We want a small four-wheel-drive robot car chassis for schools and people building their first robot. They add their own controller, motor driver, sensors and cells, up to 0.5 kg in all, and feed the motors with 6 V. We make components ourselves, with our own toolroom and lines, and expect 20,000 cars a year. It has to be cheap. We'll also sell the drives and wheels as spares, so they must swap with the common TT hobby gearmotor: 18.8 mm thick, 22.5 mm high at its side faces, two M3 through holes 17.5 mm apart and 20.6 mm behind the axle, and a shaft 36.8 mm from end to end, 5.4 mm round with flats 3.6 mm apart.

Keep it within 280 x 180 x 75 mm and 450 g, without the customer's gear. Loaded, it should do at least 0.5 m/s on a level indoor floor, turn on the spot for up to half a minute, and clear a 12 mm cable. Children will hold a wheel while it's driven, so a few seconds of that mustn't break anything. Wheels should push on and pull off by hand.

Each wheel needs a pulse at least every 25 mm of travel. Customers drop in a forked light barrier from above: up to 14 mm across the fork and 6 mm wide, with a 5 mm gap that starts 2 mm below its seating face and a beam 6 mm below that face. Give them at least 20 free M3 fixing holes. We'll revise the fixing layout every school year and don't want to pay for a new tool each time. Pupils should be able to see the drives and wiring from above.

## Design

**What a turn on the spot demands**

I plan on 375 g for the chassis. With 0.5 kg on top, that is 8.6 N, or 2.1 N per wheel if the load is central. Straight running on a level floor takes little torque. The hard case is the turn, because all four tyres scrub sideways.

I put the axles 115 mm apart and the tyre centres 134.6 mm apart. With a friction coefficient of 1, the 2.1 N at each tyre splits into 1.4 N along the wheel and 1.6 N across it. The drive torque is 1.4 N x 32.5 mm = 0.045 N·m per wheel.

**Four motors, and no steering linkage**

The car steers by running its sides at different speeds, so it needs no pivots. One motor per side with a belt to the second wheel would save two motors. Each would then have to give 0.09 N·m, about three quarters of the stall torque worked out below. I use one motor per wheel.

The 18.8 mm body suits a size 130 brushed motor, whose flat can is 15 mm thick. At 6 V it runs at 9,600 rpm and draws 1.3 A at stall. A ratio of 48 gives 200 rpm, and a 65 mm wheel then does 0.68 m/s running free. A ratio of 120 would give 0.27 m/s, which is too slow. A ratio of 24 would halve the torque and bring the turn to about three quarters of stall.

At stall the wheel gets 6.1 mN·m x 48 x 0.4, just under 0.12 N·m, taking 40% efficiency. The turn therefore uses 38% of stall torque and about 0.6 A. The winding bears 0.4 A for good, which gives 0.026 N·m, so the turn is a short-time duty.

**A train that folds back on two axes**

The motor lies across the axle, so the first mesh is a crown gear: 8 teeth drive 24. Then come 9:36, 10:20 and 10:20. The spur meshes share one centre distance of 11.25 mm, so the crown and third gears run on one fixed steel pin and the second gear idles on the output axis. In a straight row, the second gear's 19 mm wheel would lie across the mounting screws.

With a wheel held, the last mesh carries 0.118 N·m / 7.5 mm = 16 N. If one tooth takes it all at its tip, the stress 1.05 mm lower is 6 x 16 x 1.05 / (2.7 x 1.09²) = 31 MPa. The two slow meshes have module 0.75 for this reason. Nylon and acetal gears alternate, so no mesh runs a plastic on itself.

**A plastic shaft with a steel middle**

The shaft's flats are moulded, and so is the output gear on its wheel end. Two acetal mouldings are pressed on a hardened steel core of 2 x 20 mm, and the second gear turns on the core between them.

In the turn, weight and side force bend the shaft at the outer bearing with 2.1 N x 20.2 mm + 1.6 N x 32.5 mm, or about 95 N·mm. At the back of the output gear 75 N·mm is left, or 96 MPa in the core. From these two loads the outer bearing carries 7.6 N on 5.4 x 1.1 mm, or 1.3 MPa. Drive and tooth forces come on top. Plain greased holes in the ABS case cost nothing, but their wear is still to be tested.

**One clear plate above the drives**

A plate under the gearboxes would share its surface with the motors. Above them it is mostly free for electronics, and the light barriers drop straight in.

The plate is 3 mm clear PETG, about 254 x 150 mm, narrowed to 99 mm between the wheels. PETG is dearer than acrylic and about a third less stiff, but tougher: acrylic is brittle in a fall, and its splinters could cut a child. It is laser-cut, so a new fixing layout is only a new file; a moulding of this size would need its tool changed every year. The most heavily stressed section is at the axles, where 59.5 mm of width remains. The car tips once the load bends it there by 3.68 N x 57.5 mm = 212 N·mm, which is 2.4 MPa.

**Brackets that need no screws in the plate**

Each gearbox lies between two T brackets, cut from 3 mm black PETG. Their heads rest on the plate, and two M3 x 30 screws pass through both brackets and the gearbox. Steel angles would need further screws into the plate.

The weight goes from the plate straight into the gearboxes. The brackets stop them tilting: in the turn, with a central load, (2.1 N x 28.9 mm + 1.6 N x 44.1 mm) / 10.9 mm = 12 N pulls on one head. At 160,000 brackets a year a mould might be cheaper per piece, but cut brackets can follow any change of the plate.

**Wheels and pulses**

The wheel is an ABS rim with a hollow natural rubber tyre stretched between its lips. Its socket clears the shaft, and four small crush ribs grip it, so the push fit depends less on moulding scatter than a full press would. Two barbs catch in grooves across the flats.

A black acetal disc with ten slits sits on each inner shaft end. It gives a pulse every 204 mm / 10 = 20.4 mm. At 3 mm thick it leaves 1 mm on each side in the fork. The plate's cross opening leaves 14.5 x 6.6 mm for the fork.

**Processes and bought parts**

At 80,000 of each a year, the cases, gears, shafts, rims and discs are injection moulded, with draft on the cases. The tyres are moulded rubber, and the motor straps clear TPU. The shaft cores are cropped from wire, knurled and hardened. Motors, gear pins, screws, nuts, leads and two brass M3 posts are bought. The posts hang under the plate, with tapped lower ends.

**Leads, assembly and service**

The motors of each side stand back to back, so their four leads rise together through one slot in the plate. Each lead is 150 mm long with a tinned end.

The inner case takes the pin, the disc shaft with its core, and the gears. The output gear is pressed on to a gauge of 36.8 mm over the shaft ends. After greasing, the outer case closes with two screws. The motor slides in with its pinion on, and the strap hooks over it. The disc and leads follow on the bench.

The drives are mounted with the plate upside down, then the posts, and the wheels last. For service, a wheel pulls off; undoing two screws and two leads then frees its drive.

**Check against the brief**

- Size: met, 254 x 160.6 x 65 mm.
- Mass: met by estimate, 375 g.
- Speed: to be tested loaded, with the fuses in the motor leads. It is 0.68 m/s free by calculation; if drag took a quarter of that, 0.51 m/s would be left, less what the fuses cost. Below 0.5 m/s, the gear ratio must come down.
- Payload: met for the plate, at 2.4 MPa, or about 7 MPa at a sharp corner, against about 50 MPa at yield. But 0.5 kg tips the car from 43 mm beyond an axle, so the instructions must keep it between the axles.
- Turn on the spot: the torque is there with a central load, but 0.6 A is above the continuous rating. An off-centre load presses some wheels harder; their torque has to be worked out. Half a minute is to be tested for heat.
- Held wheel: to be tested. A train with less friction than I assume loads its teeth harder, so its efficiency must be measured too.
- 12 mm cable: the room under the car is met, with 14.1 mm under the posts and about 20 mm under the drives. Whether the wheels climb over it is to be tested.
- TT fit: met at the side faces, holes and shaft. Draft makes the body 23.2 mm high at its seam, so a close 22.5 mm pocket won't take it. A bump over the gear pin also stands 1.8 mm out of the inner face, and a mount there must leave room for it. Whether the spares must fit such mounts is a question to you, still open.
- Pulses and light barrier: met, 20.4 mm. The disc clears the closed end of the fork by 0.6 mm, and a plate 0.3 mm too thin would halve that.
- Fixings: met, 22 free holes of 3.5 mm. Four more lie over the drives, where no nut fits.
- Yearly revision and view from above: met.
- Wheels by hand: to be tested. The push-on force could range from about 15 to 110 N over the moulding scatter. If the upper end proves too hard for a child, the ribs or barbs must be made smaller.
- Cost: not costed; tools, pieces and assembly must be priced before release.

Some weak spots remain. Thread lock could craze the PETG and the ABS cases, so the screws go in dry and may work loose; a shaking test must show whether they need another lock. The nut next to the plate has 0.1 mm to spare and takes no spanner, so the screw must be turned. The chassis has no fuse, and a beginner may leave it out at the driver; a stalled motor, heated by 6 V x 1.3 A = 7.8 W, could then burn a child, so safety at a stall is missed. Before release we must build a resettable one into a lead of each motor, at some cost in money and voltage. Its rating is to be found by test: it must carry 0.6 A for the half-minute turn, yet trip at a stall, where its own resistance keeps the current below 1.3 A. The model doesn't have these fuses yet.

design.py (build123d, millimetres) builds the pieces and their assembly, and ends with product, the parts list, where each made piece names the folder of its shop programs. Its other words: bodies: what moves as one, the first standing still; joins: how the copies of a body hold; joints: a tree, each at 0 in the pose drawn; flexible: thin and springy; couples: gears, screws, belts and cables; rolls: how it runs on the floor; cables: drawn only; order: each copy with the way it comes from, and how far; show: about six seconds of the product at work; along: threaded on before the wire is fixed; carries: the load of its use; yearly: how many are made in a year; spec: the ratings, loads, sizes and flows of such a product; drives: what moves each axis; tools: tool points with their payload. Part 1 of 2:

FILE: design.py
"""Four-wheel-drive robot car chassis, built with one deck: four 48:1 gearmotors hang from a clear plate on T brackets."""
import math
from collections import namedtuple

from build123d import *


# ---- Layout: +X is the front, +Y the left side
TYRE_R = 32.5
AXLE_X = 57.5
DRIVE_Y = 38.4  # the seam of the gearbox
WHEEL_OUT = 15.9  # from that seam to the wheel's inner face, which clears the screw heads by 1.1
# corner: end, side, angle of the output shaft
CORNERS = {"front left": (1, 1, -16), "front right": (1, -1, 7), "rear right": (-1, -1, 39), "rear left": (-1, 1, -9)}

# ---- Gearbox, in its own frame: Z along the output shaft toward the wheel, X toward the nose
CASE_HALF = 9.4  # TT gearmotor: 18.8 thick
CASE_Y, SIDE_DRAFT = 11.6, 2  # at the seam; the draft leaves the TT gearmotor's 22.5 at the faces
CASE_NOSE, CASE_BACK, CASE_CORNER, CASE_EDGE = 11.5, -26.5, 4.5, 0.4
CASE_WALL, CASE_DRAFT, HOLE_DRAFT = 1.2, 1.5, 0.6
NECK_END, NECK_R, NECK_FLAT = -37, 11.2, 8.7
LUG, LUG_HALF, LUG_HOLE = 5, 1.6, 2.5  # on the nose
HOOK_X, HOOK_L, HOOK_TOP, HOOK_W, HOOK_H = -30.5, 3.2, 0.8, 4, 1.5
MOUNT_X, MOUNT_Y, MOUNT_HOLE, MOUNT_BOSS = -20.6, 8.75, 3.2, 5.2  # TT gearmotor: two M3 holes 17.5 apart
CASE_SCREW_X, CASE_SCREW_Y, CASE_SCREW_BOSS = -24, 7.2, 4
CASE_SCREW_D, CASE_SCREW_L, CASE_SCREW_HEAD, CASE_SCREW_HEAD_H = 1.7, 14, 3.2, 1.4
CASE_SCREW_SINK, CASE_SCREW_CLEAR, CASE_SCREW_PILOT, PILOT_DEPTH = 1.6, 1.9, 1.35, 6
PEG_AT, PEG_D, PEG_H, PEG_BOSS = 8.5, 1.6, 2, 3.6
BUMP_D, BUMP_H = 4, 1.8  # over the gear pin's seat
JOURNAL_BOSS, JOURNAL_Z = 8, 8
PIN_D, PIN_L, PIN_Z, PIN_BOSS, PIN_CHAMFER = 2, 18, -9.6, 4, 0.2  # shut in between the halves
RUN, SEAT, SNUG = 0.2, 0.1, 0.05  # on the diameter: running fit between mouldings, locating fit, seat that sets a mesh
GEAR_RUN = 0.12  # a gear's bore on its steel pin or core
PRESS = 0.02  # steel of 2 mm in plastic: 1% of strain, a hoop stress under 25 MPa
END_PLAY, LEAD_IN = 0.2, 0.3  # at each thrust face; chamfer

# ---- Gear train: 24/8 x 36/9 x 20/10 x 20/10 = 48
PRESSURE_ANGLE, THINNING, TIP_CLEAR = 20, 0.05, 0.15  # each tooth is thinned for backlash
ROOT_ROUND = 0.35  # in modules
# With all play taken up, the spur centres open by 0.25 and the crown's mesh by 0.2; the contact ratios are then 1.1 to 1.25.
Gear = namedtuple("Gear", "teeth module shift tip root foot")  # profile shift, tip and root radius, a tooth's width at the root
MOTOR_PINION, CROWN_TEETH = Gear(8, 0.55, 0.4, 2.9, 1.6, 0.6), 24  # its tips pass through the seat of the motor's boss
CROWN_PINION, SECOND_WHEEL = Gear(9, 0.5, 0.4, 2.9, 1.6, 0.65), Gear(36, 0.5, -0.4, 9.5, 8.2, 0.9)
SLOW_PINION, SLOW_WHEEL = Gear(10, 0.75, 0.35, 4.7, 3, 1.3), Gear(20, 0.75, -0.35, 8.1, 6.4, 1.4)
PIN_X = -SLOW_PINION.module * (SLOW_PINION.teeth + SLOW_WHEEL.teeth) / 2
CROWN_R, CROWN_TIPS = (6.3, 7.5), (1.75, 1.8)  # inner and outer end of the crown's teeth, and their tips there from the motor's axis
HUB_D, THRUST_D, GATE_SINK = 6, 3.8, 0.4  # each hub runs on a raised ring; the gate's stub lies in the recess round it
GATE_WELL = 2  # in each end of the shaft
# heights of each gear's faces: hub, wheel from, wheel to, pinion to
CROWN_Z = (-7.4, -4.6, -3.4, 1)  # the mesh holds the hub down on its boss; the long bore keeps the crown from tipping
SECOND_Z = (-3.3, -1.3, 0.6, 4.9)
THIRD_Z = (CROWN_Z[3] + END_PLAY, 3.3, SECOND_Z[3], JOURNAL_Z - END_PLAY)
THIRD_RECESS = 1  # for the boss of the pin's outer seat
OUTPUT_Z = (SECOND_Z[3] + END_PLAY, JOURNAL_Z - END_PLAY)
PINION_BORE, PINION_END = 4.5, 0.8  # on the knurled end of the motor's shaft, which stops on the pinion's closed end
SHAFT_D, SHAFT_FLATS, SHAFT_END, FLAT_L = 5.4, 3.6, 18.4, 7.9  # TT gearmotor: double-D shaft, 36.8 long
CATCH_AT, CATCH_L, CATCH_DEEP, CATCH_RAMP = 1.6, 1.6, 0.1, 0.4  # a groove across each flat, for the barbs in wheel and disc
CRUSH, CRUSH_W = 0.1, 0.25
BARB_H = 0.08  # on the rib of each flat, measured from the shaft's flat
COLLAR_D, COLLAR_T = 7.4, 1.2
CORE_D, CORE_L, CORE_KNURL = 2, 20, 4.5  # it ends short of the flats, on the full floor of each bore

# ---- Size 130 motor, in its own frame: shaft along +Z from the front face
MOTOR_X = -26
MOTOR_R, MOTOR_FLAT, CAN_L, CAN_WALL, CAP_L, CAP_ROUND = 10, 7.5, 19, 0.5, 6, 3.2
FRONT_BOSS, FRONT_BOSS_L, REAR_BOSS, REAR_BOSS_L = 6, 1.6, 10, 2
MOTOR_SHAFT, MOTOR_SHAFT_Z, MOTOR_RUN = 2, (-28, 9.5), 0.06
LATCH_W, LATCH_L, LATCH_BACK = 3.8, 2, 0.8  # ribs of the cap, from near its back into notches of the can
CRIMP_W, CRIMP_DEEP = 1.6, 0.9  # a tab of the can is bent into a channel in each rib
CAP_WALL, CAP_SPIGOT, BUSH_D = 1.2, 1.5, 5
MAGNET_R, MAGNET_Z, MAGNET_W = 6.8, (-15.5, -3), 11
ROTOR_R, ROTOR_Z, POLE_W, COIL_T = 6.4, (-13.5, -5), 2, 1.3
COMMUTATOR_D, COMMUTATOR_Z, SEGMENT_T = 3.6, (-23.3, -17.5), 0.4
TAB_Z, TAB_W, TAB_T, TAB_LEVEL, TAB_EYE = -20.5, 2, 0.3, 6.6, 8.7  # solder tabs
STRAP_T, STRAP_W, STRAP_BAR, STRAP_YOKE, STRAP_WINDOW = 0.8, 10.5, 2.2, 13.6, 4.6
EYE_W, EYE_T = 12.5, 1.3  # the thick frame round each window
STRAP_PULL = 0.35  # the strap is this much short at the hooks and at the cap, and presses the motor home with 11 N
STRAP_REAR = MOTOR_X - CAN_L - CAP_L + STRAP_PULL

# ---- Wheel: Z from the inner face outward
WHEEL_W, LIP_R, LIP_T, BEAD_R, BARREL_R = 26, 26, 1.8, 24.6, 23.4
LIP_IN, LEDGE_Z, RING_R, RIM_WALL, RIM_DRAFT = 24.7, 25.1, 22.4, 1.3, 0.8
SPOKES, SPOKE_TIP, SPOKE_TAPER, SPOKE_T, SPOKE_SKIRT = 5, 5.8, 8, 3.6, 1.1
SPOKE_TOP = ((10.5, 25.8), (RING_R, 23.6))  # radius and height at the hub and at the rim
WINDOW_ROUND, SPOKE_EDGE = 7, 0.8
DISH_R, DISH_FLOOR_R, DISH_Z, CAP_D, CAP_Z = 8.8, 7.6, 21.6, 9.7, 24.6
PIP_AT, PIP_D, PIP_H = 6.4, 1.4, 1.4  # mock wheel nuts in the dish
BACK_LEDGE, BOSS_EDGE, BOSS_BLEND = 0.6, 0.6, 1  # the step inside the inner lip; the rounds at the boss's end and foot
BOSS_D, BOSS_OUT, RIB_T, RIB_Z = 11.25, 4, 1, (19.5, 16.5)  # the rib's edge at the boss and at the barrel
SOCKET_GRIP, CRUSH_RAMP, CORE_OUT = 5, 6, (4.8, 3.1)  # the crush ribs' length, the angle of their lead-in, and the core behind the socket
SHOULDER_R, SHOULDER_Z, SIDEWALL_R = 32, 12.5, (26.7, 31)
TYRE_WALL, SIDEWALL_T, BEAD_W, BEAD_STRETCH = 2.5, 2.2, 2.2, 0.9  # the beads are moulded 3.7% under the rim
BLOCKS, GROOVE_W, GROOVE_DEEP, CROSS_W, CROSS_DEEP = 30, 1.2, 0.9, 1.2, 0.75
GROOVES_Z = (-8, -4, 0, 4, 8)
CROSS_WAVE = ((-14, 1.7), (-8, 0.3), (-4, -0.8), (4, 0.8), (8, -0.3), (14, -1.7))  # across the tread, along it

# ---- Deck, brackets and encoder discs
SHEET, SLOT_PLAY, SLOT_ROUND, M3_CLEAR = 3, 0.4, 0.5, 3.2
BRACKET_SET = 0.8  # the screw holes are this much longer, so that the head seats on thick or thin sheet
DECK_Z = TYRE_R + CASE_Y
DECK_TOP = DECK_Z + SHEET
DECK_END, WAIST, ARCH_X, HORN_Y, DECK_ROUND = 127, 49.5, 93.5, 75, 1
BUMPER = ((121.6, 40), (109, 65))  # where the arcs of each end meet
SIDE_TAB_X, SIDE_TAB_Y = 17.5, 74
OPENING_X, OPENING_D = 97.3, 19.5
LONG_SLOT, SLANT_SLOT, BUMPER_SLOT_W = (115, 31), ((114, 37.5), (99.5, 63.5)), 3.5
BUMPER_HOLES, BUMPER_HOLE_D = ((123.4, 7), (115.8, 46.5), (109, 58.3)), 3
COMB_X, COMB_Y, COMB_PITCH, COMB_SLOTS, COMB_SLOT = 92.7, 16.3, 8, 4, (8, 4.4)  # the row of short slots at each end
CROSS_ARMS = ((20, 6.6), (6.6, 14.5))
POST_CORNER, POST_MIDDLE = (84.5, 43), (0, 55.5)
DECK_HOLE_D = 3.5
HOLES_IN_FOURS = (POST_CORNER, (98.3, 49.5), (7, 69), (AXLE_X, 7))
HOLES_IN_PAIRS = (POST_MIDDLE, (-53.5, 42.5), (13, 44))
HOLES_ON_CENTRE = (-AXLE_X, -32, -3, 21, AXLE_X, 76)
LEAD_SLOT_Y, LEAD_SLOT = 48, (16, 4.5)
TIE_SLOT_AT, TIE_SLOT = (-17.3, 14.8), (8, 4)
HEAD_W, HEAD_H, STEM_W, STEM_PAST, STEM_ROUND, HEAD_ROUND = 15, 5, 11.8, 4, 2, 0.8
DISC_D, DISC_T, SLITS, SLIT_W, SLIT_R = 24, 3, 10, 1.5, 6.5

# ---- Bought hardware
M3, M3_PITCH, SCREW_L, SCREW_HEAD, SCREW_HEAD_H, NUT_AF, NUT_H = 3, 0.5, 30, 5.6, 2.4, 5.5, 2.4  # ISO 7045, ISO 4032
POST_L, POST_AF, POST_STUD, POST_TAP = 30, 4.7, 6, 8
LEAD_D, LEAD_PITCH = 1, 2.5  # motor leads of 26 AWG, side by side in the slot

MIN_Z = (Align.CENTER, Align.CENTER, Align.MIN)


def slope(degrees):
    return math.tan(math.radians(degrees))


def pair(x, y):
    return [(x, y), (x, -y)]


def ring(*points):
    """A body turned about Z from (radius, height) corners."""
    with BuildPart() as turned:
        with BuildSketch(Plane.XZ):
            Polygon(*points, align=None)
        revolve(axis=Axis.Z)
    return turned.part


def double_d(d, flats):
    with BuildSketch() as section:
        Circle(d / 2)
        Rectangle(2 * d, flats, mode=Mode.INTERSECT)
    return section.sketch


def drafted(d, z0, z1, angle):
    """A round boss or core pin: d across at z0, narrowing toward z1."""
    return ring((0, z0), (d / 2, z0), (d / 2 - abs(z1 - z0) * slope(angle), z1), (0, z1))


def bore(d, z0, z1):
    """A straight bore from z0 to z1, with a lead-in at its mouth."""
    return ring((0, z0), ((d + LEAD_IN) / 2, z0), (d / 2, z0 + math.copysign(LEAD_IN, z1 - z0)), (d / 2, z1), (0, z1))


def catches(z, deep, wide):
    """What the two grooves take from the shaft's flats, and what the two barbs add to a socket."""
    flat, half = SHAFT_FLATS / 2, CATCH_L / 2
    with BuildPart() as ribs:
        with BuildSketch(Plane.YZ):
            Polygon((flat, z - half), (flat - deep, z - half + CATCH_RAMP), (flat - deep, z + half - CATCH_RAMP), (flat, z + half), align=None)
            mirror(about=Plane.YZ)
        extrude(amount=wide / 2, both=True)
    return ribs.part


# ---------------------------------------------------------------- Laser-cut pieces
def make_deck():
    disc_y = DRIVE_Y - SHAFT_END + DISC_T / 2
    bracket_x = AXLE_X + MOUNT_X
    (slant_x0, slant_y0), (slant_x1, slant_y1) = SLANT_SLOT
    with BuildPart() as deck:
        with BuildSketch() as plan:
            with BuildLine():
                nose = RadiusArc((DECK_END, 0), BUMPER[0], -((DECK_END - BUMPER[0][0]) ** 2 + BUMPER[0][1] ** 2) / (2 * (DECK_END - BUMPER[0][0])))
                cheek = TangentArc(BUMPER[0], BUMPER[1], tangent=nose % 1)
                TangentArc(BUMPER[1], (ARCH_X, HORN_Y), tangent=cheek % 1)
                Polyline((ARCH_X, HORN_Y), (ARCH_X, WAIST), (SIDE_TAB_X, WAIST), (SIDE_TAB_X, SIDE_TAB_Y), (0, SIDE_TAB_Y), (0, 0), (DECK_END, 0))
            make_face()
            fillet([v for v in plan.vertices() if v.X in (ARCH_X, SIDE_TAB_X)], DECK_ROUND)
            SlotCenterPoint(((slant_x0 + slant_x1) / 2, (slant_y0 + slant_y1) / 2), SLANT_SLOT[0], BUMPER_SLOT_W, mode=Mode.SUBTRACT)
            with Locations(*BUMPER_HOLES):
                Circle(BUMPER_HOLE_D / 2, mode=Mode.SUBTRACT)
            with Locations(*HOLES_IN_FOURS):
                Circle(DECK_HOLE_D / 2, mode=Mode.SUBTRACT)
            with Locations(*[(COMB_X, COMB_Y + k * COMB_PITCH) for k in range(COMB_SLOTS)]):
                Rectangle(*COMB_SLOT, mode=Mode.SUBTRACT)
            # room for the encoder disc and its light barrier
            with Locations((AXLE_X, disc_y)):
                for arm in CROSS_ARMS:
                    Rectangle(*arm, mode=Mode.SUBTRACT)
            # a slot for the inner bracket, a notch for the outer one
            with Locations(*[(bracket_x, DRIVE_Y + way * (CASE_HALF + SHEET / 2)) for way in (1, -1)]):
                RectangleRounded(STEM_W + SLOT_PLAY, SHEET + SLOT_PLAY, SLOT_ROUND, mode=Mode.SUBTRACT)
            mirror(about=Plane.XZ)
            mirror(about=Plane.YZ)
            with Locations((OPENING_X, 0), (-OPENING_X, 0)):
                Circle(OPENING_D / 2, mode=Mode.SUBTRACT)
            with Locations((LONG_SLOT[0], 0), (-LONG_SLOT[0], 0)):
                SlotCenterToCenter(2 * LONG_SLOT[1], BUMPER_SLOT_W, rotation=90, mode=Mode.SUBTRACT)
            with Locations(*[at for hole in HOLES_IN_PAIRS for at in pair(*hole)], *[(x, 0) for x in HOLES_ON_CENTRE]):
                Circle(DECK_HOLE_D / 2, mode=Mode.SUBTRACT)
            with Locations(*pair(0, LEAD_SLOT_Y)):
                Rectangle(*LEAD_SLOT, mode=Mode.SUBTRACT)
            with Locations(*pair(*TIE_SLOT_AT)):
                Rectangle(*TIE_SLOT, mode=Mode.SUBTRACT)
        extrude(amount=SHEET)
    return deck.part


def make_bracket():
    """The origin lies between the two screws; the head bears on the top of the deck."""
    seat, foot = CASE_Y + SHEET, -MOUNT_Y - STEM_PAST
    with BuildPart() as bracket:
        with BuildSketch() as outline:
            with Locations((0, foot)):
                Rectangle(STEM_W, seat - foot, align=(Align.CENTER, Align.MIN))
            with Locations((0, seat)):
                Rectangle(HEAD_W, HEAD_H, align=(Align.CENTER, Align.MIN))
            fillet(outline.vertices().group_by(Axis.Y)[0], STEM_ROUND)
            fillet(outline.vertices().group_by(Axis.Y)[-1], HEAD_ROUND)
            with Locations(*pair(0, MOUNT_Y)):
                SlotCenterToCenter(BRACKET_SET, M3_CLEAR, rotation=90, mode=Mode.SUBTRACT)
        extrude(amount=SHEET)
    return bracket.part


# ---------------------------------------------------------------- Encoder disc and wheel
def socket_section(grow):
    return double_d(SHAFT_D + grow, SHAFT_FLATS + grow)  # TT gearmotor shaft


def ribbed_socket():
    """The walls clear the shaft and take its torque; a rib on each flat and each round side centres and grips it."""
    walls, crests = socket_section(SEAT), socket_section(-CRUSH)
    with BuildSketch() as section:
        add(walls)
        with PolarLocations(0, 4):
            Rectangle(SHAFT_D, CRUSH_W, align=(Align.MIN, Align.CENTER), mode=Mode.SUBTRACT)
        add(crests)
    return section.sketch


def make_encoder_disc():
    """The shaft enters from above and ends flush with z = 0."""
    socket, mouth, barbs = ribbed_socket(), socket_section(LEAD_IN), catches(CATCH_AT, BARB_H, CRUSH_W)
    with BuildPart() as disc:
        with BuildSketch():
            Circle(DISC_D / 2)
            with PolarLocations(SLIT_R, SLITS):
                Rectangle(DISC_D / 2, SLIT_W, align=(Align.MIN, Align.CENTER), mode=Mode.SUBTRACT)
            add(socket, mode=Mode.SUBTRACT)
        extrude(amount=DISC_T)
        extrude(Plane.XY.offset(DISC_T) * mouth, amount=-2 * LEAD_IN, taper=30, mode=Mode.SUBTRACT)
        add(barbs)
    return disc.part


def windows(grow):
    """The five openings between the spokes; grow widens them by the spokes' skirts."""
    pitch, flank = 360 / SPOKES, slope(SPOKE_TAPER)
    far = 2 * RING_R
    # the flank of the spoke on the X axis meets its neighbour's on the window's middle line
    half_at_axis = SPOKE_TIP / 2 - grow + RING_R * flank
    root_x = half_at_axis / (slope(pitch / 2) + flank)
    root = Vector(root_x, root_x * slope(pitch / 2))
    tip = Vector(far, half_at_axis - far * flank)
    other_tip = Vector(tip.X, -tip.Y).rotate(Axis.Z, pitch)
    top = Plane.XY.offset(WHEEL_W)
    with BuildPart() as window:
        with BuildSketch(top) as outline:
            Polygon(root, tip, other_tip, align=None)
            fillet(outline.vertices().sort_by_distance((0, 0, 0))[0], WINDOW_ROUND + grow)
        extrude(amount=-WHEEL_W / 2)
        draft(window.faces().group_by(Axis.Z)[1], top, -RIM_DRAFT if grow else RIM_DRAFT)
    return [window.part.rotate(Axis.Z, k * pitch) for k in range(SPOKES)]


def make_rim():
    lean = slope(RIM_DRAFT)
    (hub_r, hub_z), (_, tip_z) = SPOKE_TOP
    ring_z, dish_back, dish_out = tip_z - SPOKE_T, DISH_Z - RIM_WALL, DISH_R + RIM_WALL
    ring_back = RING_R + SPOKE_T * lean
    socket_z = SHAFT_END - WHEEL_OUT
    socket, guide, mouth = ribbed_socket(), socket_section(RUN), socket_section(2 * LEAD_IN)
    core_out, barbs = double_d(*CORE_OUT), catches(socket_z - CATCH_AT, BARB_H, CRUSH_W)
    # five channel spokes: a dished plate less the windows, rounded, and pocketed behind
    with BuildPart() as pockets:
        add(ring((0, ring_z), (BEAD_R, ring_z), (BEAD_R, tip_z - RIM_WALL), (RING_R, tip_z - RIM_WALL), (hub_r, hub_z - RIM_WALL), (0, hub_z - RIM_WALL)))
        add(windows(SPOKE_SKIRT), mode=Mode.SUBTRACT)
    with BuildPart() as spider:
        past = BARREL_R - RING_R
        end_z = tip_z + past * (tip_z - hub_z) / (RING_R - hub_r)
        add(ring((dish_out - 0.5, hub_z - SPOKE_T), (hub_r, hub_z - SPOKE_T), (RING_R, ring_z), (BARREL_R, ring_z + past), (BARREL_R, end_z), (hub_r, hub_z), (dish_out - 0.5, hub_z)))
        add(windows(0), mode=Mode.SUBTRACT)
        top = max((face for face in spider.faces().filter_by(GeomType.CONE) if face.normal_at().Z > 0.9), key=lambda face: face.area)
        fillet([edge for edge in top.edges() if edge.geom_type not in (GeomType.CIRCLE, GeomType.LINE)], SPOKE_EDGE)
        add(pockets.part, mode=Mode.SUBTRACT)
    with BuildPart() as rib:
        with BuildSketch(Plane.XY.offset(RIB_Z[1])):
            Rectangle(BARREL_R + 0.3, RIB_T, align=(Align.MIN, Align.CENTER))
        extrude(amount=hub_z - RIB_Z[1], taper=-HOLE_DRAFT)
        add(ring((BOSS_D / 2, RIB_Z[0]), (dish_out, RIB_Z[0]), (BARREL_R, RIB_Z[1]), (BEAD_R, RIB_Z[1]), (BEAD_R, tip_z - RIM_WALL / 2), (RING_R, tip_z - RIM_WALL / 2), (hub_r, hub_z - RIM_WALL / 2),
                 (dish_out - 0.3, hub_z - RIM_WALL / 2), (DISH_FLOOR_R + RIM_WALL / 2, DISH_Z - RIM_WALL / 2), (BOSS_D / 2, DISH_Z - RIM_WALL / 2)), mode=Mode.INTERSECT)
    with BuildPart() as rim:
        # barrel, with a lip at each side for the tyre's beads
        with BuildSketch(Plane.XZ) as barrel:
            Polygon((BARREL_R + ring_z * lean / 2, BACK_LEDGE), (LIP_IN, BACK_LEDGE), (LIP_IN + 0.1, 0), (LIP_R, 0), (LIP_R, LIP_T), (BEAD_R, LIP_T), (BEAD_R, WHEEL_W - LIP_T), (LIP_R, WHEEL_W - LIP_T), (LIP_R, WHEEL_W),
                    (LIP_IN + 0.1, WHEEL_W), (LIP_IN, LEDGE_Z), (BARREL_R, LEDGE_Z), (RING_R, tip_z + 0.2), (ring_back, ring_z - 0.2), (BARREL_R - ring_z * lean / 2, ring_z - 0.2), align=None)
            fillet([v for v in barrel.vertices() if v.X > LIP_R - 0.01 and abs(v.Y - WHEEL_W / 2) > WHEEL_W / 2 - 0.01], 0.5)
        revolve(axis=Axis.Z)
        # hub: cap, dish and the long boss
        with BuildSketch(Plane.XZ) as hub:
            Polygon((0, -BOSS_OUT), (BOSS_D / 2, -BOSS_OUT), (BOSS_D / 2 + (dish_back + BOSS_OUT) * lean, dish_back), (DISH_FLOOR_R + RIM_WALL, dish_back), (dish_out + 0.1, hub_z - RIM_WALL / 2),
                    (dish_out + 0.1, hub_z), (DISH_R, hub_z), (DISH_FLOOR_R, DISH_Z), (CAP_D / 2 + 0.2, DISH_Z), (CAP_D / 2, CAP_Z), (0, CAP_Z), align=None)
            for corner, radius in (((CAP_D / 2, CAP_Z), 0.6), ((DISH_R, hub_z), 0.6), ((DISH_FLOOR_R, DISH_Z), 2), ((BOSS_D / 2, -BOSS_OUT), BOSS_EDGE), ((BOSS_D / 2, dish_back), BOSS_BLEND)):
                fillet(hub.vertices().sort_by_distance(corner)[0], radius)
        revolve(axis=Axis.Z)
        add(spider.part)
        with PolarLocations(0, SPOKES):
            add(rib.part)
        with PolarLocations(PIP_AT, SPOKES, start_angle=180 / SPOKES):
            add(drafted(PIP_D, DISH_Z - 0.2, DISH_Z + PIP_H, 5))
        # socket, lead-in and the core behind them
        extrude(Plane.XY.offset(-BOSS_OUT) * socket, amount=BOSS_OUT + socket_z, mode=Mode.SUBTRACT)
        extrude(Plane.XY.offset(-BOSS_OUT) * guide, amount=BOSS_OUT + socket_z - SOCKET_GRIP, taper=CRUSH_RAMP, mode=Mode.SUBTRACT)
        extrude(Plane.XY.offset(-BOSS_OUT) * mouth, amount=3 * LEAD_IN, taper=30, mode=Mode.SUBTRACT)
        extrude(Plane.XY.offset(socket_z) * core_out, amount=CAP_Z - RIM_WALL - socket_z, taper=HOLE_DRAFT, mode=Mode.SUBTRACT)
        add(barbs)
    return rim.part


def tread_r(z, below=0):
    """The radius of the crowned tread, z from its middle."""
    drop = TYRE_R - SHOULDER_R
    crown = (SHOULDER_Z**2 + drop**2) / (2 * drop)
    return TYRE_R - below - crown + math.sqrt(crown**2 - z**2)


def tread_band(below, half=WHEEL_W / 2 + 2):
    """The section of all that lies outside the tread, from this depth."""
    with BuildSketch() as band:
        with BuildLine():
            ThreePointArc((tread_r(half, below), -half), (tread_r(0, below), 0), (tread_r(half, below), half))
            Polyline((tread_r(half, below), half), (TYRE_R + 1, half), (TYRE_R + 1, -half), (tread_r(half, below), -half))
        make_face()
    return band.sketch


def make_tyre():
    """A hollow tyre about its middle plane: six rows of blocks."""
    side, bead = WHEEL_W / 2, WHEEL_W / 2 - LIP_T
    inner_z, corner_z = side - SIDEWALL_T, bead - BEAD_W
    with BuildSketch() as grooves:
        with Locations(*[(TYRE_R, z) for z in GROOVES_Z]):
            Rectangle(2 * TYRE_WALL, GROOVE_W)
        add(tread_band(GROOVE_DEEP), mode=Mode.INTERSECT)
    with BuildPart() as cross_groove:
        with BuildSketch(Plane.YZ.offset(BEAD_R)):
            Polygon(*[(along + CROSS_W / 2, z) for z, along in CROSS_WAVE], *[(along - CROSS_W / 2, z) for z, along in CROSS_WAVE[::-1]], align=None)
        extrude(amount=TYRE_R - BEAD_R + 0.5)
        revolve(Plane.XZ * tread_band(CROSS_DEEP), axis=Axis.Z, mode=Mode.INTERSECT)
    with BuildPart() as tyre:
        with BuildSketch(Plane.XZ):
            with BuildLine():
                ThreePointArc((SHOULDER_R, -SHOULDER_Z), (TYRE_R, 0), (SHOULDER_R, SHOULDER_Z))
                ThreePointArc((tread_r(corner_z, TYRE_WALL), -corner_z), (tread_r(0, TYRE_WALL), 0), (tread_r(corner_z, TYRE_WALL), corner_z))
                for way in (1, -1):
                    Polyline(*[(r, way * z) for r, z in (
                        (SHOULDER_R, SHOULDER_Z), (SIDEWALL_R[1], side), (SIDEWALL_R[0], side), (LIP_R, side - 0.6), (LIP_R, bead), (BEAD_R - BEAD_STRETCH, bead), (BEAD_R - BEAD_STRETCH, bead - BEAD_W),
                        (LIP_R, bead - BEAD_W))])
                    ThreePointArc((LIP_R, way * (bead - BEAD_W)), ((LIP_R + TYRE_R - TYRE_WALL) / 2, way * inner_z), (tread_r(corner_z, TYRE_WALL), way * corner_z))
            make_face()
            add(grooves.sketch, mode=Mode.SUBTRACT)
        revolve(axis=Axis.Z)
        add([cross_groove.part.rotate(Axis.Z, (k + 0.5) * 360 / BLOCKS) for k in range(BLOCKS)], mode=Mode.SUBTRACT)
    return tyre.part


# ---------------------------------------------------------------- Gearbox case
def case_block(inset, back):
    """The drafted block of a case half, or the room in it."""
    with BuildPart() as block:
        with Locations((back, 0)):
            Box(CASE_NOSE - inset - back, 2 * (CASE_Y - inset), CASE_HALF - inset, align=(Align.MIN, Align.CENTER, Align.MIN))
        fillet(block.edges().filter_by(Axis.Z).group_by(Axis.X)[-1], CASE_CORNER - inset)
        draft(block.faces().group_by(Axis.Z)[1], Plane.XY, SIDE_DRAFT)
    return block.part


def along_motor(section, x0, x1):
    """Half a section about the motor's axis, from x0 back to x1; both ends lean in by the draft."""
    with BuildPart() as body:
        extrude(Plane.YZ.offset(x0) * section, amount=x1 - x0)
        with BuildSketch():
            with Locations((x1, 0)):
                Rectangle(x0 - x1, 4 * CASE_Y, align=(Align.MIN, Align.CENTER))
        extrude(amount=CASE_HALF, taper=HOLE_DRAFT, mode=Mode.INTERSECT)
    return body.part


def case_half(pin_boss_z):
    """What both halves share: a cup open toward -Z, with its seam at z = 0."""
    floor = CASE_HALF - CASE_WALL
    neck = along_motor(double_d(2 * NECK_R, 2 * NECK_FLAT), CASE_BACK + 1, NECK_END)
    # size 130 motor: the can's pocket and the seat of its front boss
    pocket = along_motor(double_d(2 * MOTOR_R + RUN, 2 * MOTOR_FLAT + SEAT), MOTOR_X + MOTOR_FLAT * slope(HOLE_DRAFT), NECK_END - 1)
    with BuildPart() as room:
        add(case_block(CASE_WALL, MOTOR_X + CASE_WALL))
        fillet(room.edges().group_by(Axis.Z)[-1], CASE_EDGE)
        for at, d in (((MOUNT_X, MOUNT_Y), MOUNT_BOSS), ((CASE_SCREW_X, CASE_SCREW_Y), CASE_SCREW_BOSS), ((CASE_SCREW_X + 1, CASE_Y - CASE_WALL - 0.5), CASE_SCREW_BOSS), ((PEG_AT, PEG_AT), PEG_BOSS)):
            with Locations(*pair(*at)):
                add(drafted(d + 2 * floor * slope(HOLE_DRAFT), floor, 0, HOLE_DRAFT), mode=Mode.SUBTRACT)
        add(drafted(JOURNAL_BOSS, floor, JOURNAL_Z, CASE_DRAFT), mode=Mode.SUBTRACT)
        with Locations((PIN_X, 0)):
            add(drafted(PIN_BOSS, floor, pin_boss_z, CASE_DRAFT), mode=Mode.SUBTRACT)
    with BuildPart() as half:
        add(case_block(0, CASE_BACK))
        fillet(half.edges().group_by(Axis.Z)[-1], CASE_EDGE)
        add(neck)
        with BuildSketch():
            with Locations((CASE_NOSE + LUG, 0)):
                Rectangle(LUG + 1, LUG, align=(Align.MAX, Align.CENTER))
        extrude(amount=LUG_HALF, taper=CASE_DRAFT)
        # the strap's hook, with a ramp toward the motor
        with BuildSketch(Plane.XZ):
            Polygon((HOOK_X, NECK_FLAT), (HOOK_X, NECK_FLAT + HOOK_H), (HOOK_X - HOOK_TOP, NECK_FLAT + HOOK_H), (HOOK_X - HOOK_L, NECK_FLAT), align=None)
        extrude(amount=HOOK_W / 2, both=True)
        add([room.part, pocket], mode=Mode.SUBTRACT)
        with BuildSketch(Plane.YZ.offset(MOTOR_X - 1)):
            Circle((FRONT_BOSS + SNUG) / 2)
        extrude(amount=CASE_WALL + 2, mode=Mode.SUBTRACT)
        add(bore(SHAFT_D + RUN, JOURNAL_Z, CASE_HALF), mode=Mode.SUBTRACT)
        with Locations(*pair(MOUNT_X, MOUNT_Y)):
            add(drafted(MOUNT_HOLE + 2 * CASE_HALF * slope(HOLE_DRAFT), 0, CASE_HALF, HOLE_DRAFT), mode=Mode.SUBTRACT)
        with Locations((CASE_NOSE + LUG / 2, 0)):
            add(drafted(LUG_HOLE, 0, LUG_HALF, CASE_DRAFT), mode=Mode.SUBTRACT)
    return half.part


def make_inner_case():
    """The half toward the encoder disc: it carries the gear pin, the pegs and the screw heads."""
    boss_z = -CROWN_Z[0]
    seat = CASE_HALF - CASE_SCREW_SINK
    half = case_half(boss_z)
    with BuildPart() as case:
        add(half)
        with Locations((PIN_X, 0)):
            add(drafted(BUMP_D, CASE_HALF, CASE_HALF + BUMP_H, CASE_DRAFT))
        fillet(case.edges().group_by(Axis.Z)[-1], CASE_EDGE)
        with Locations((PIN_X, 0)):
            add(bore(PIN_D + SNUG, boss_z, -PIN_Z), mode=Mode.SUBTRACT)
        with Locations(*pair(PEG_AT, PEG_AT)):
            add(drafted(PEG_D, 0, -PEG_H, CASE_DRAFT))
        chamfer(case.edges().group_by(Axis.Z)[0], LEAD_IN)
        with Locations(*pair(CASE_SCREW_X, CASE_SCREW_Y)):
            add(drafted(CASE_SCREW_CLEAR + 2 * seat * slope(HOLE_DRAFT), 0, seat, HOLE_DRAFT), mode=Mode.SUBTRACT)
            add(drafted(CASE_SCREW_HEAD + RUN, CASE_HALF, seat, CASE_DRAFT), mode=Mode.SUBTRACT)
    return case.part


def make_outer_case():
    """The half toward the wheel: sockets for pin and pegs, pilot holes for the screws."""
    boss_z = THIRD_Z[3] - THIRD_RECESS + END_PLAY
    half = case_half(boss_z)
    with BuildPart() as case:
        add(half)
        with Locations((PIN_X, 0)):
            add(bore(PIN_D + SNUG, boss_z, PIN_Z + PIN_L + END_PLAY), mode=Mode.SUBTRACT)
        with Locations(*pair(PEG_AT, PEG_AT)):
            add(drafted(PEG_D + SEAT, 0, PEG_H + 0.5, CASE_DRAFT), mode=Mode.SUBTRACT)
        with Locations(*pair(CASE_SCREW_X, CASE_SCREW_Y)):
            add(bore(CASE_SCREW_PILOT, 0, PILOT_DEPTH), mode=Mode.SUBTRACT)
            add(drafted(CASE_SCREW_CLEAR, CASE_HALF, PILOT_DEPTH, CASE_DRAFT), mode=Mode.SUBTRACT)
    return case.part


def make_strap():
    """In the gearbox's frame: a U over the motor's cap, with a window for each hook."""
    tip, rear = HOOK_X + STRAP_BAR, STRAP_REAR
    with BuildPart() as strap:
        with BuildSketch(Plane.XZ):
            for grow, mode in ((STRAP_T, Mode.ADD), (0, Mode.SUBTRACT)):
                with BuildLine():
                    corner = CAP_ROUND + grow
                    Polyline((rear - grow, 0), (tip, 0), (tip, NECK_FLAT + grow), (NECK_END - 1, NECK_FLAT + grow), (rear + CAP_ROUND + 1, MOTOR_FLAT + grow), (rear + CAP_ROUND, MOTOR_FLAT + grow))
                    CenterArc((rear + CAP_ROUND, MOTOR_FLAT - CAP_ROUND), corner, 90, 90)
                    Line((rear - grow, MOTOR_FLAT - CAP_ROUND), (rear - grow, 0))
                make_face(mode=mode)
            mirror(about=Plane.XZ)
        extrude(amount=STRAP_W / 2, both=True)
        with Locations(*[(NECK_END, 0, way * (NECK_FLAT + EYE_T / 2)) for way in (1, -1)]):
            Box(tip - NECK_END, EYE_W, EYE_T, align=(Align.MIN, Align.CENTER, Align.CENTER))
        with BuildSketch(Plane.YZ.offset(rear)):
            Circle(STRAP_YOKE / 2)
            Rectangle(STRAP_YOKE, 2 * (MOTOR_FLAT - CAP_ROUND), mode=Mode.INTERSECT)
        extrude(amount=-STRAP_T)
        with BuildSketch(Plane.YZ.offset(rear + 1)):
            Circle((REAR_BOSS + RUN) / 2)
        extrude(amount=-STRAP_T - 2, mode=Mode.SUBTRACT)
        with Locations((HOOK_X - STRAP_PULL - STRAP_WINDOW / 2, 0, 0)):
            Box(STRAP_WINDOW, HOOK_W + 2 * RUN, 4 * NECK_FLAT, mode=Mode.SUBTRACT)
    return strap.part


# ---------------------------------------------------------------- Gears, each at its height in the gearbox
def base_radius(gear):
    return gear.module * gear.teeth / 2 * math.cos(math.radians(PRESSURE_ANGLE))


def half_tooth(gear, r):
    """Half the angle that an involute tooth fills at radius r."""
    alpha, beta = math.radians(PRESSURE_ANGLE), math.acos(base_radius(gear) / r)
    thickness = gear.module * (math.pi / 2 + 2 * gear.shift * math.tan(alpha)) - THINNING
    return thickness / (gear.module * gear.teeth) + math.tan(alpha) - alpha - math.tan(beta) + beta


def gear_outline(gear):
    """A spur gear with one tooth on +X: involute from the base circle out, straight below it, and rounded into the root."""
    base, foot, pitch = base_radius(gear), gear.foot / (2 * gear.root), 2 * math.pi / gear.teeth

    def at(r, angle):
        return r * math.cos(angle), r * math.sin(angle)

    with BuildLine() as tooth:
        for way in (-1, 1):
            ThreePointArc(*[at(r, way * half_tooth(gear, r)) for r in (base, (base + gear.tip) / 2, gear.tip)])
        Line(*[at(gear.tip, way * half_tooth(gear, gear.tip)) for way in (-1, 1)])
        FilletPolyline(at(base, half_tooth(gear, base)), at(gear.root, foot), at(gear.root, pitch - foot), at(base, pitch - half_tooth(gear, base)), radius=ROOT_ROUND * gear.module)
    with BuildSketch() as outline:
        make_face([edge.rotate(Axis.Z, k * 360 / gear.teeth) for k in range(gear.teeth) for edge in tooth.edges()])
    return outline.sketch


def crown_section(r, top):
    """A crown tooth at radius r: the rack that rolls on the motor pinion there."""
    rolling = r * MOTOR_PINION.teeth / CROWN_TEETH
    lean = math.tan(math.acos(base_radius(MOTOR_PINION) / rolling))
    half = math.pi * r / CROWN_TEETH - rolling * half_tooth(MOTOR_PINION, rolling) - THINNING
    bottom = MOTOR_PINION.tip + TIP_CLEAR
    flank = [(half + (top - rolling) * lean, -top), (half + (bottom - rolling) * lean, -bottom), (half + (bottom - rolling) * lean, CROWN_Z[2])]
    with BuildSketch(Plane.YZ.offset(r)) as section:
        Polygon(*flank, *[(-y, z) for y, z in flank[::-1]], align=None)
    return section.sketch


def gear_hub(back, end):
    """The hub under a wheel, with its thrust ring."""
    with BuildPart() as hub:
        add(drafted(HUB_D, back, end + GATE_SINK, CASE_DRAFT))
        add(drafted(THRUST_D, end + GATE_SINK, end, CASE_DRAFT))
    return hub.part


def make_motor_pinion():
    outline = gear_outline(MOTOR_PINION)
    with BuildPart() as pinion:
        extrude(outline, amount=PINION_BORE + PINION_END, dir=(0, 0, 1))
        add(bore(MOTOR_SHAFT - PRESS, 0, PINION_BORE), mode=Mode.SUBTRACT)
    return pinion.part


def make_crown_gear():
    hub, back, face, top = CROWN_Z
    outline, sections = gear_outline(CROWN_PINION), [crown_section(r, tip) for r, tip in zip(CROWN_R, CROWN_TIPS)]
    root_z = -MOTOR_PINION.tip - TIP_CLEAR
    with BuildPart() as tooth:
        loft(sections, ruled=True)
    with BuildPart() as gear:
        add(ring((0, back), (CROWN_R[1] + RUN, back), (CROWN_R[1] + RUN, root_z), (CROWN_R[0] - RUN, root_z), (CROWN_R[0] - 2 * RUN, face), (0, face)))
        add(gear_hub(back, hub))
        with PolarLocations(0, CROWN_TEETH):
            add(tooth.part)
        extrude(Plane.XY.offset(face) * outline, amount=top - face, dir=(0, 0, 1))
        add(bore(PIN_D + GEAR_RUN, hub, top), mode=Mode.SUBTRACT)
    return gear.part


def compound_gear(heights, wheel, pinion):
    hub, back, face, top = heights
    wheel_outline, pinion_outline = gear_outline(wheel), gear_outline(pinion)
    with BuildPart() as gear:
        extrude(Plane.XY.offset(back) * wheel_outline, amount=face - back, dir=(0, 0, 1))
        extrude(Plane.XY.offset(face) * pinion_outline, amount=top - face, dir=(0, 0, 1))
        add(gear_hub(back, hub))
        add(bore(PIN_D + GEAR_RUN, hub, top), mode=Mode.SUBTRACT)
    return gear.part


def make_second_gear():
    return compound_gear(SECOND_Z, SECOND_WHEEL, SLOW_PINION)


def make_third_gear():
    top, blank = THIRD_Z[3], compound_gear(THIRD_Z, SLOW_WHEEL, SLOW_PINION)
    with BuildPart() as gear:
        add(blank)
        add(drafted(PIN_BOSS + 2 * RUN, top, top - THIRD_RECESS, CASE_DRAFT), mode=Mode.SUBTRACT)
    return gear.part


def shaft_end():
    """One end of the double shaft along +Z, from its thrust face: journal, flats and their grooves."""
    shoulder, r, flat = OUTPUT_Z[1], SHAFT_D / 2, SHAFT_FLATS / 2
    grooves = catches(SHAFT_END - CATCH_AT, CATCH_DEEP, SHAFT_D)
    with BuildPart() as shaft:
        add(ring((0, shoulder), (r, shoulder), (r, SHAFT_END - LEAD_IN), (r - LEAD_IN, SHAFT_END), (0, SHAFT_END)))
        with BuildSketch(Plane.YZ):
            Polygon((flat, SHAFT_END - FLAT_L), (SHAFT_D, SHAFT_END - FLAT_L), (SHAFT_D, SHAFT_END), (flat - LEAD_IN, SHAFT_END), (flat, SHAFT_END - LEAD_IN), align=None)
            mirror(about=Plane.YZ)
        extrude(amount=SHAFT_D, both=True, mode=Mode.SUBTRACT)
        add(grooves, mode=Mode.SUBTRACT)
        add(drafted(GATE_WELL, SHAFT_END, SHAFT_END - GATE_SINK, CASE_DRAFT), mode=Mode.SUBTRACT)
    return shaft.part


def make_output_gear():
    back, face = OUTPUT_Z
    outline, shaft = gear_outline(SLOW_WHEEL), shaft_end()
    with BuildPart() as gear:
        extrude(Plane.XY.offset(back) * outline, amount=face - back, dir=(0, 0, 1))
        add(shaft)
        add(bore(CORE_D - PRESS, back, CORE_L / 2), mode=Mode.SUBTRACT)
    return gear.part


def make_disc_shaft():
    """Along +Z; in the gearbox it points away from the wheel, and its sleeve keeps the second gear in place."""
    collar_z, sleeve_z = OUTPUT_Z[1] - COLLAR_T, END_PLAY - SECOND_Z[0]
    shaft = shaft_end()
    with BuildPart() as stub:
        add(shaft)
        with Locations((0, 0, collar_z)):
            Cylinder(COLLAR_D / 2, COLLAR_T, align=MIN_Z)
        add(drafted(SHAFT_D, collar_z, sleeve_z, CASE_DRAFT))
        add(drafted(CORE_D + 2 * RUN, sleeve_z, OUTPUT_Z[0], CASE_DRAFT), mode=Mode.SUBTRACT)
        add(bore(CORE_D - PRESS, OUTPUT_Z[0], CORE_L / 2), mode=Mode.SUBTRACT)
    return stub.part


def make_shaft_core():
    """A fine straight knurl at both ends, 2.05 over its crests, takes the two halves of the double shaft; hardened, as it bends with the wheel's load."""
    with BuildPart() as core:
        Cylinder(CORE_D / 2, CORE_L)
        chamfer(core.edges().filter_by(GeomType.CIRCLE), PIN_CHAMFER)
    return core.part


# ---------------------------------------------------------------- The bought motor
def motor_section(inset):
    return double_d(2 * (MOTOR_R - inset), 2 * (MOTOR_FLAT - inset))


def latch_block(r, start):
    """The cap's two ribs, which reach from start into notches of the can."""
    with BuildPart() as lugs:
        with BuildSketch(Plane.XY.offset(start)):
            Circle(r)
            Circle(MOTOR_R - CAN_WALL - CAP_WALL, mode=Mode.SUBTRACT)
            Rectangle(4 * MOTOR_R, LATCH_W, mode=Mode.INTERSECT)
        extrude(amount=LATCH_L - CAN_L - start)
    return lugs.part


def make_motor_can():
    outside, inside, notches = motor_section(0), motor_section(CAN_WALL), latch_block(MOTOR_R + 1, -CAN_L)
    with BuildPart() as can:
        extrude(outside, amount=-CAN_L)
        fillet(can.edges().group_by(Axis.Z)[-1], 2 * CAN_WALL)
        Cylinder(FRONT_BOSS / 2, FRONT_BOSS_L, align=MIN_Z)
        extrude(Plane.XY.offset(-CAN_WALL) * inside, amount=-CAN_L, mode=Mode.SUBTRACT)
        add(ring((0, -1), (BUSH_D / 2, -1), (BUSH_D / 2, FRONT_BOSS_L - CAN_WALL), (MOTOR_SHAFT * 0.75, FRONT_BOSS_L - CAN_WALL), (MOTOR_SHAFT * 0.75, FRONT_BOSS_L), (0, FRONT_BOSS_L)), mode=Mode.SUBTRACT)
        add(notches, mode=Mode.SUBTRACT)
        with BuildSketch(Plane.XZ):
            Polygon((MOTOR_R - CAN_WALL, LATCH_L - CAN_L), (MOTOR_R - CRIMP_DEEP, -CAN_L), (MOTOR_R - CRIMP_DEEP + CAN_WALL, -CAN_L), (MOTOR_R - SEAT, LATCH_L - CAN_L), align=None)
            mirror(about=Plane.YZ)
        extrude(amount=CRIMP_W / 2, both=True)
    return can.part


def make_motor_bush():
    r, top = (MOTOR_SHAFT + MOTOR_RUN) / 2, FRONT_BOSS_L - CAN_WALL
    return ring((r, -1), (BUSH_D / 2, -1), (BUSH_D / 2, top), (r, top))


def make_motor_magnet():
    with BuildPart() as magnet:
        with BuildSketch(Plane.XY.offset(MAGNET_Z[0])):
            Circle(MOTOR_R - CAN_WALL)
            Circle(MAGNET_R, mode=Mode.SUBTRACT)
            Rectangle(MOTOR_R, MAGNET_W, align=(Align.MIN, Align.CENTER), mode=Mode.INTERSECT)
        extrude(amount=MAGNET_Z[1] - MAGNET_Z[0])
    return magnet.part


def make_motor_brush():
    """A leaf on the commutator; its outer end is the solder tab."""
    leaf = (COMMUTATOR_D - MOTOR_RUN) / 2
    with BuildPart() as brush:
        with BuildSketch(Plane.XY.offset(TAB_Z)):
            Polygon((leaf, -2), (leaf + TAB_T, -2), (leaf + TAB_T, TAB_LEVEL - TAB_T), (TAB_EYE + TAB_W / 2, TAB_LEVEL - TAB_T), (TAB_EYE + TAB_W / 2, TAB_LEVEL), (leaf, TAB_LEVEL), align=None)
        extrude(amount=TAB_W / 2, both=True)
        fillet(brush.edges().filter_by(Axis.Y).group_by(Axis.X)[-1], TAB_W / 3)
        with Locations((TAB_EYE, TAB_LEVEL, TAB_Z)):
            Cylinder(TAB_W / 4, 2, rotation=(90, 0, 0), mode=Mode.SUBTRACT)
    return brush.part


def brush_places():
    return [Location(), Pos(0, 0, 2 * TAB_Z) * Rot(0, 180, 0)]

def make_motor_cap():
    rear = -CAN_L - CAP_L
    outside, spigot, inside = motor_section(0), motor_section(CAN_WALL), motor_section(CAN_WALL + CAP_WALL)
    lugs, brush = latch_block(MOTOR_R, rear + LATCH_BACK), make_motor_brush()
    with BuildPart() as cap:
        extrude(Plane.XY.offset(rear) * outside, amount=CAP_L)
        fillet(cap.edges().group_by(Axis.Z)[0], CAP_ROUND)
        extrude(Plane.XY.offset(-CAN_L) * spigot, amount=CAP_SPIGOT)
        add(lugs)
        with Locations(*[(way * MOTOR_R, 0, rear) for way in (1, -1)]):
            Box(2 * CRIMP_DEEP, CRIMP_W + RUN, CAP_L + LATCH_L, align=MIN_Z, mode=Mode.SUBTRACT)
        with Locations((0, 0, rear - REAR_BOSS_L)):
            Cylinder(REAR_BOSS / 2, REAR_BOSS_L + 1, align=MIN_Z)
        extrude(Plane.XY.offset(rear + CAP_WALL) * inside, amount=CAN_L, mode=Mode.SUBTRACT)
        Cylinder((MOTOR_SHAFT + MOTOR_RUN) / 2, -4 * rear, mode=Mode.SUBTRACT)
        add([place * brush for place in brush_places()], mode=Mode.SUBTRACT)
        # the tabs lie open in a recess of the flat side
        with Locations((0, TAB_LEVEL, TAB_Z)):
            Box(2 * MOTOR_R, 2, TAB_W, align=(Align.CENTER, Align.MIN, Align.CENTER), mode=Mode.SUBTRACT)
    return cap.part


def make_motor_rotor():
    """Shaft, three-pole stack and the commutator's insulating sleeve, with a thrust washer at each end."""
    with BuildPart() as rotor:
        with BuildSketch(Plane.XY.offset(ROTOR_Z[0])):
            Circle(ROTOR_R)
            Circle(ROTOR_R - 1, mode=Mode.SUBTRACT)
            with PolarLocations(ROTOR_R, 3, start_angle=60):
                Rectangle(ROTOR_R, POLE_W, mode=Mode.SUBTRACT)
            with PolarLocations(0, 3):
                Rectangle(ROTOR_R - 0.5, POLE_W, align=(Align.MIN, Align.CENTER))
            Circle(MOTOR_SHAFT)
        extrude(amount=ROTOR_Z[1] - ROTOR_Z[0])
        with Locations((0, 0, MOTOR_SHAFT_Z[0])):
            Cylinder(MOTOR_SHAFT / 2, MOTOR_SHAFT_Z[1] - MOTOR_SHAFT_Z[0], align=MIN_Z)
        with Locations((0, 0, COMMUTATOR_Z[0])):
            Cylinder(COMMUTATOR_D / 2 - SEGMENT_T, COMMUTATOR_Z[1] - COMMUTATOR_Z[0], align=MIN_Z)
        with Locations((0, 0, -1.6), (0, 0, COMMUTATOR_Z[0] - 0.4)):
            Cylinder(COMMUTATOR_D / 2, 0.4, align=MIN_Z)
    return rotor.part


def make_motor_coil():
    """One of three coils, with its tail and its commutator segment."""
    middle, length = sum(ROTOR_Z) / 2, ROTOR_Z[1] - ROTOR_Z[0]
    with BuildPart() as coil:
        with BuildSketch(Plane.YZ.offset(MOTOR_SHAFT + RUN)):
            with Locations((0, middle)):
                RectangleRounded(POLE_W + 2 * COIL_T, length + 2 * COIL_T, COIL_T)
                Rectangle(POLE_W, length, mode=Mode.SUBTRACT)
        extrude(amount=2 * COIL_T)
        with Locations(((COMMUTATOR_D - SEGMENT_T) / 2, 0, COMMUTATOR_Z[1] - SEGMENT_T)):
            Box(COIL_T, SEGMENT_T, ROTOR_Z[0] - COMMUTATOR_Z[1], align=(Align.MIN, Align.CENTER, Align.MIN))
        with BuildSketch(Plane.XY.offset(COMMUTATOR_Z[0])):
            Circle(COMMUTATOR_D / 2)
            Circle(COMMUTATOR_D / 2 - SEGMENT_T, mode=Mode.SUBTRACT)
            Polygon((RUN, 0), (COMMUTATOR_D + RUN, -COMMUTATOR_D * slope(60)), (COMMUTATOR_D + RUN, COMMUTATOR_D * slope(60)), align=None, mode=Mode.INTERSECT)
        extrude(amount=COMMUTATOR_Z[1] - COMMUTATOR_Z[0])
    return coil.part


# ---------------------------------------------------------------- Bought hardware
def pan_screw(d, length, head, high, point):
    with BuildPart() as screw:
        Cylinder(head / 2, high, align=MIN_Z)
        fillet(screw.edges().group_by(Axis.Z)[-1], high / 2)
        add(ring((0, 0), (d / 2, 0), (d / 2, point[1] - length), (point[0] / 2, -length), (0, -length)))
        with BuildSketch(Plane.XY.offset(high)):
            Rectangle(d, d / 4)
            Rectangle(d / 4, d)
        extrude(amount=-high / 2, mode=Mode.SUBTRACT)
    return screw.part


def make_motor_screw():
    return pan_screw(M3, SCREW_L, SCREW_HEAD, SCREW_HEAD_H, (2.3, 0.35))


def make_case_screw():
    return pan_screw(CASE_SCREW_D, CASE_SCREW_L, CASE_SCREW_HEAD, CASE_SCREW_HEAD_H, (0.3, 1.4))


def make_nut():
    with BuildPart() as nut:
        with BuildSketch():
            RegularPolygon(NUT_AF / 2, 6, major_radius=False)
        extrude(amount=NUT_H)
        add(ring((M3 / 2, 0), (NUT_AF / 2, 0), (NUT_AF / 2 + 1, 0.6), (NUT_AF / 2 + 1, NUT_H - 0.6), (NUT_AF / 2, NUT_H), (M3 / 2, NUT_H)), mode=Mode.INTERSECT)
    return nut.part


def make_gear_pin():
    with BuildPart() as pin:
        Cylinder(PIN_D / 2, PIN_L, align=MIN_Z)
        chamfer(pin.edges().filter_by(GeomType.CIRCLE), PIN_CHAMFER)
    return pin.part


def make_post():
    """The shoulder is at z = 0, with the stud above it."""
    with BuildPart() as post:
        with BuildSketch():
            RegularPolygon(POST_AF / 2, 6, major_radius=False)
        extrude(amount=-POST_L)
        Cylinder(M3 / 2, POST_STUD, align=MIN_Z)
        chamfer(post.edges().group_by(Axis.Z)[-1], LEAD_IN)
        with Locations((0, 0, -POST_L)):
            Cylinder(M3 / 2, POST_TAP, align=MIN_Z, mode=Mode.SUBTRACT)
    return post.part


# ---------------------------------------------------------------- Places
THIRD_RATIO = -SLOW_WHEEL.teeth / SLOW_PINION.teeth  # turns for one turn of the gear that it drives
SECOND_RATIO = THIRD_RATIO
CROWN_RATIO = -SECOND_WHEEL.teeth / CROWN_PINION.teeth
ROTOR_RATIO = -CROWN_TEETH / MOTOR_PINION.teeth
MOTOR_PLACE = Plane((MOTOR_X, 0, 0), x_dir=(0, 1, 0), z_dir=(1, 0, 0)).location
FLIP = Rot(180, 0, 0)
POSTS = (POST_MIDDLE, (-POST_CORNER[0], -POST_CORNER[1]))
DRIVES = [Plane((end * AXLE_X, side * DRIVE_Y, TYRE_R), x_dir=(end, 0, 0), z_dir=(0, side, 0)).location for end, side, _ in CORNERS.values()]
MOTORS = [drive * MOTOR_PLACE for drive in DRIVES]


def in_mesh(angles, ratio, pinion):
    """The angles of the pinions that drive wheels at these angles: a gap faces a tooth."""
    return [180 / pinion.teeth + ratio * angle for angle in angles]


def turned(place, angles):
    """The place of a turning piece in each of the four drives."""
    return [drive * place * Rot(0, 0, angle) for drive, angle in zip(DRIVES, angles)]


SHAFT_ANGLES = [angle for _, _, angle in CORNERS.values()]
THIRD_ANGLES = in_mesh(SHAFT_ANGLES, THIRD_RATIO, SLOW_PINION)
SECOND_ANGLES = in_mesh(THIRD_ANGLES, SECOND_RATIO, SLOW_PINION)
CROWN_ANGLES = in_mesh(SECOND_ANGLES, CROWN_RATIO, CROWN_PINION)
SHAFTS, SECONDS = turned(Location(), SHAFT_ANGLES), turned(Location(), SECOND_ANGLES)
THIRDS, CROWNS = turned(Pos(PIN_X, 0), THIRD_ANGLES), turned(Pos(PIN_X, 0), CROWN_ANGLES)
ROTORS = turned(MOTOR_PLACE, in_mesh(CROWN_ANGLES, ROTOR_RATIO, MOTOR_PINION))
# brackets stand head up at all four corners
BRACKETS = [Plane((end * (AXLE_X + MOUNT_X), side * (DRIVE_Y + way * (CASE_HALF + SHEET / 2)) + SHEET / 2, TYRE_R), x_dir=(1, 0, 0), z_dir=(0, -1, 0)).location
            for end, side, _ in CORNERS.values() for way in (-1, 1)]

if __name__ == "__main__":
    deck, bracket, disc, rim, tyre = make_deck(), make_bracket(), make_encoder_disc(), make_rim(), make_tyre()
    inner_case, outer_case, strap = make_inner_case(), make_outer_case(), make_strap()
    pinion, crown, second, third = make_motor_pinion(), make_crown_gear(), make_second_gear(), make_third_gear()
    output, disc_shaft, core, pin = make_output_gear(), make_disc_shaft(), make_shaft_core(), make_gear_pin()
    can, bush, magnet, cap, brush = make_motor_can(), make_motor_bush(), make_motor_magnet(), make_motor_cap(), make_motor_brush()
    rotor, coil = make_motor_rotor(), make_motor_coil()
    motor_screw, case_screw, nut, post = make_motor_screw(), make_case_screw(), make_nut(), make_post()
    assembly = Compound(children=[
        Pos(0, 0, DECK_Z) * deck,  # Deck-1
        *[place * bracket for place in BRACKETS],  # Bracket
        *[drive * FLIP * inner_case for drive in DRIVES],  # Inner case
        *[drive * outer_case for drive in DRIVES],  # Outer case
        *[drive * Pos(x, y, CASE_SCREW_SINK - CASE_HALF) * FLIP * case_screw for drive in DRIVES for x, y in pair(CASE_SCREW_X, CASE_SCREW_Y)],  # Case screw
        *[drive * Pos(PIN_X, 0, PIN_Z) * pin for drive in DRIVES],  # Gear pin
        *[place * crown for place in CROWNS],  # Crown gear
        *[place * second for place in SECONDS],  # Second gear
        *[place * third for place in THIRDS],  # Third gear
        *[shaft * output for shaft in SHAFTS],  # Output gear
        *[shaft * core for shaft in SHAFTS],  # Shaft core
        *[shaft * FLIP * disc_shaft for shaft in SHAFTS],  # Disc shaft
        *[motor * can for motor in MOTORS],  # Motor can
        *[motor * bush for motor in MOTORS],  # Motor bush
        *[motor * Rot(0, 0, angle) * magnet for motor in MOTORS for angle in (0, 180)],  # Motor magnet
        *[motor * cap for motor in MOTORS],  # Motor cap
        *[motor * place * brush for motor in MOTORS for place in brush_places()],  # Motor brush
        *[place * rotor for place in ROTORS],  # Motor rotor
        *[place * Rot(0, 0, angle) * coil for place in ROTORS for angle in (0, 120, 240)],  # Motor coil
        *[place * Pos(0, 0, MOTOR_SHAFT_Z[1] - PINION_BORE) * pinion for place in ROTORS],  # Motor pinion
        *[drive * strap for drive in DRIVES],  # Strap
        *[shaft * Pos(0, 0, -SHAFT_END) * disc for shaft in SHAFTS],  # Encoder disc
        *[drive * Pos(x, y, CASE_HALF + SHEET) * motor_screw for drive in DRIVES for x, y in pair(MOUNT_X, MOUNT_Y)],  # Motor screw
        *[drive * Pos(x, y, -CASE_HALF - SHEET) * FLIP * nut for drive in DRIVES for x, y in pair(MOUNT_X, MOUNT_Y)],  # Nut
        *[Pos(x, y, DECK_Z) * post for x, y in POSTS],  # Post
        *[Pos(x, y, DECK_TOP) * nut for x, y in POSTS],  # Nut
        *[shaft * Pos(0, 0, WHEEL_OUT) * rim for shaft in SHAFTS],  # Rim
        *[shaft * Pos(0, 0, WHEEL_OUT + WHEEL_W / 2) * tyre for shaft in SHAFTS],  # Tyre
    ])


# ---------------------------------------------------------------- The product
MOTOR = "size 130 brushed DC motor with knurled shaft, 3-6 V, 9600 rpm, 1.3 A at stall"
MOTOR_PARTS = ("Motor can", "Motor bush", "Motor cap", "Motor rotor")
UP, DOWN = [0, 0, 1], [0, 0, -1]
bodies, joins, joints, couples, drives, cables, gearmotors, mounting, wheeling = {"chassis": []}, [], [], [], [], [], [], [], []
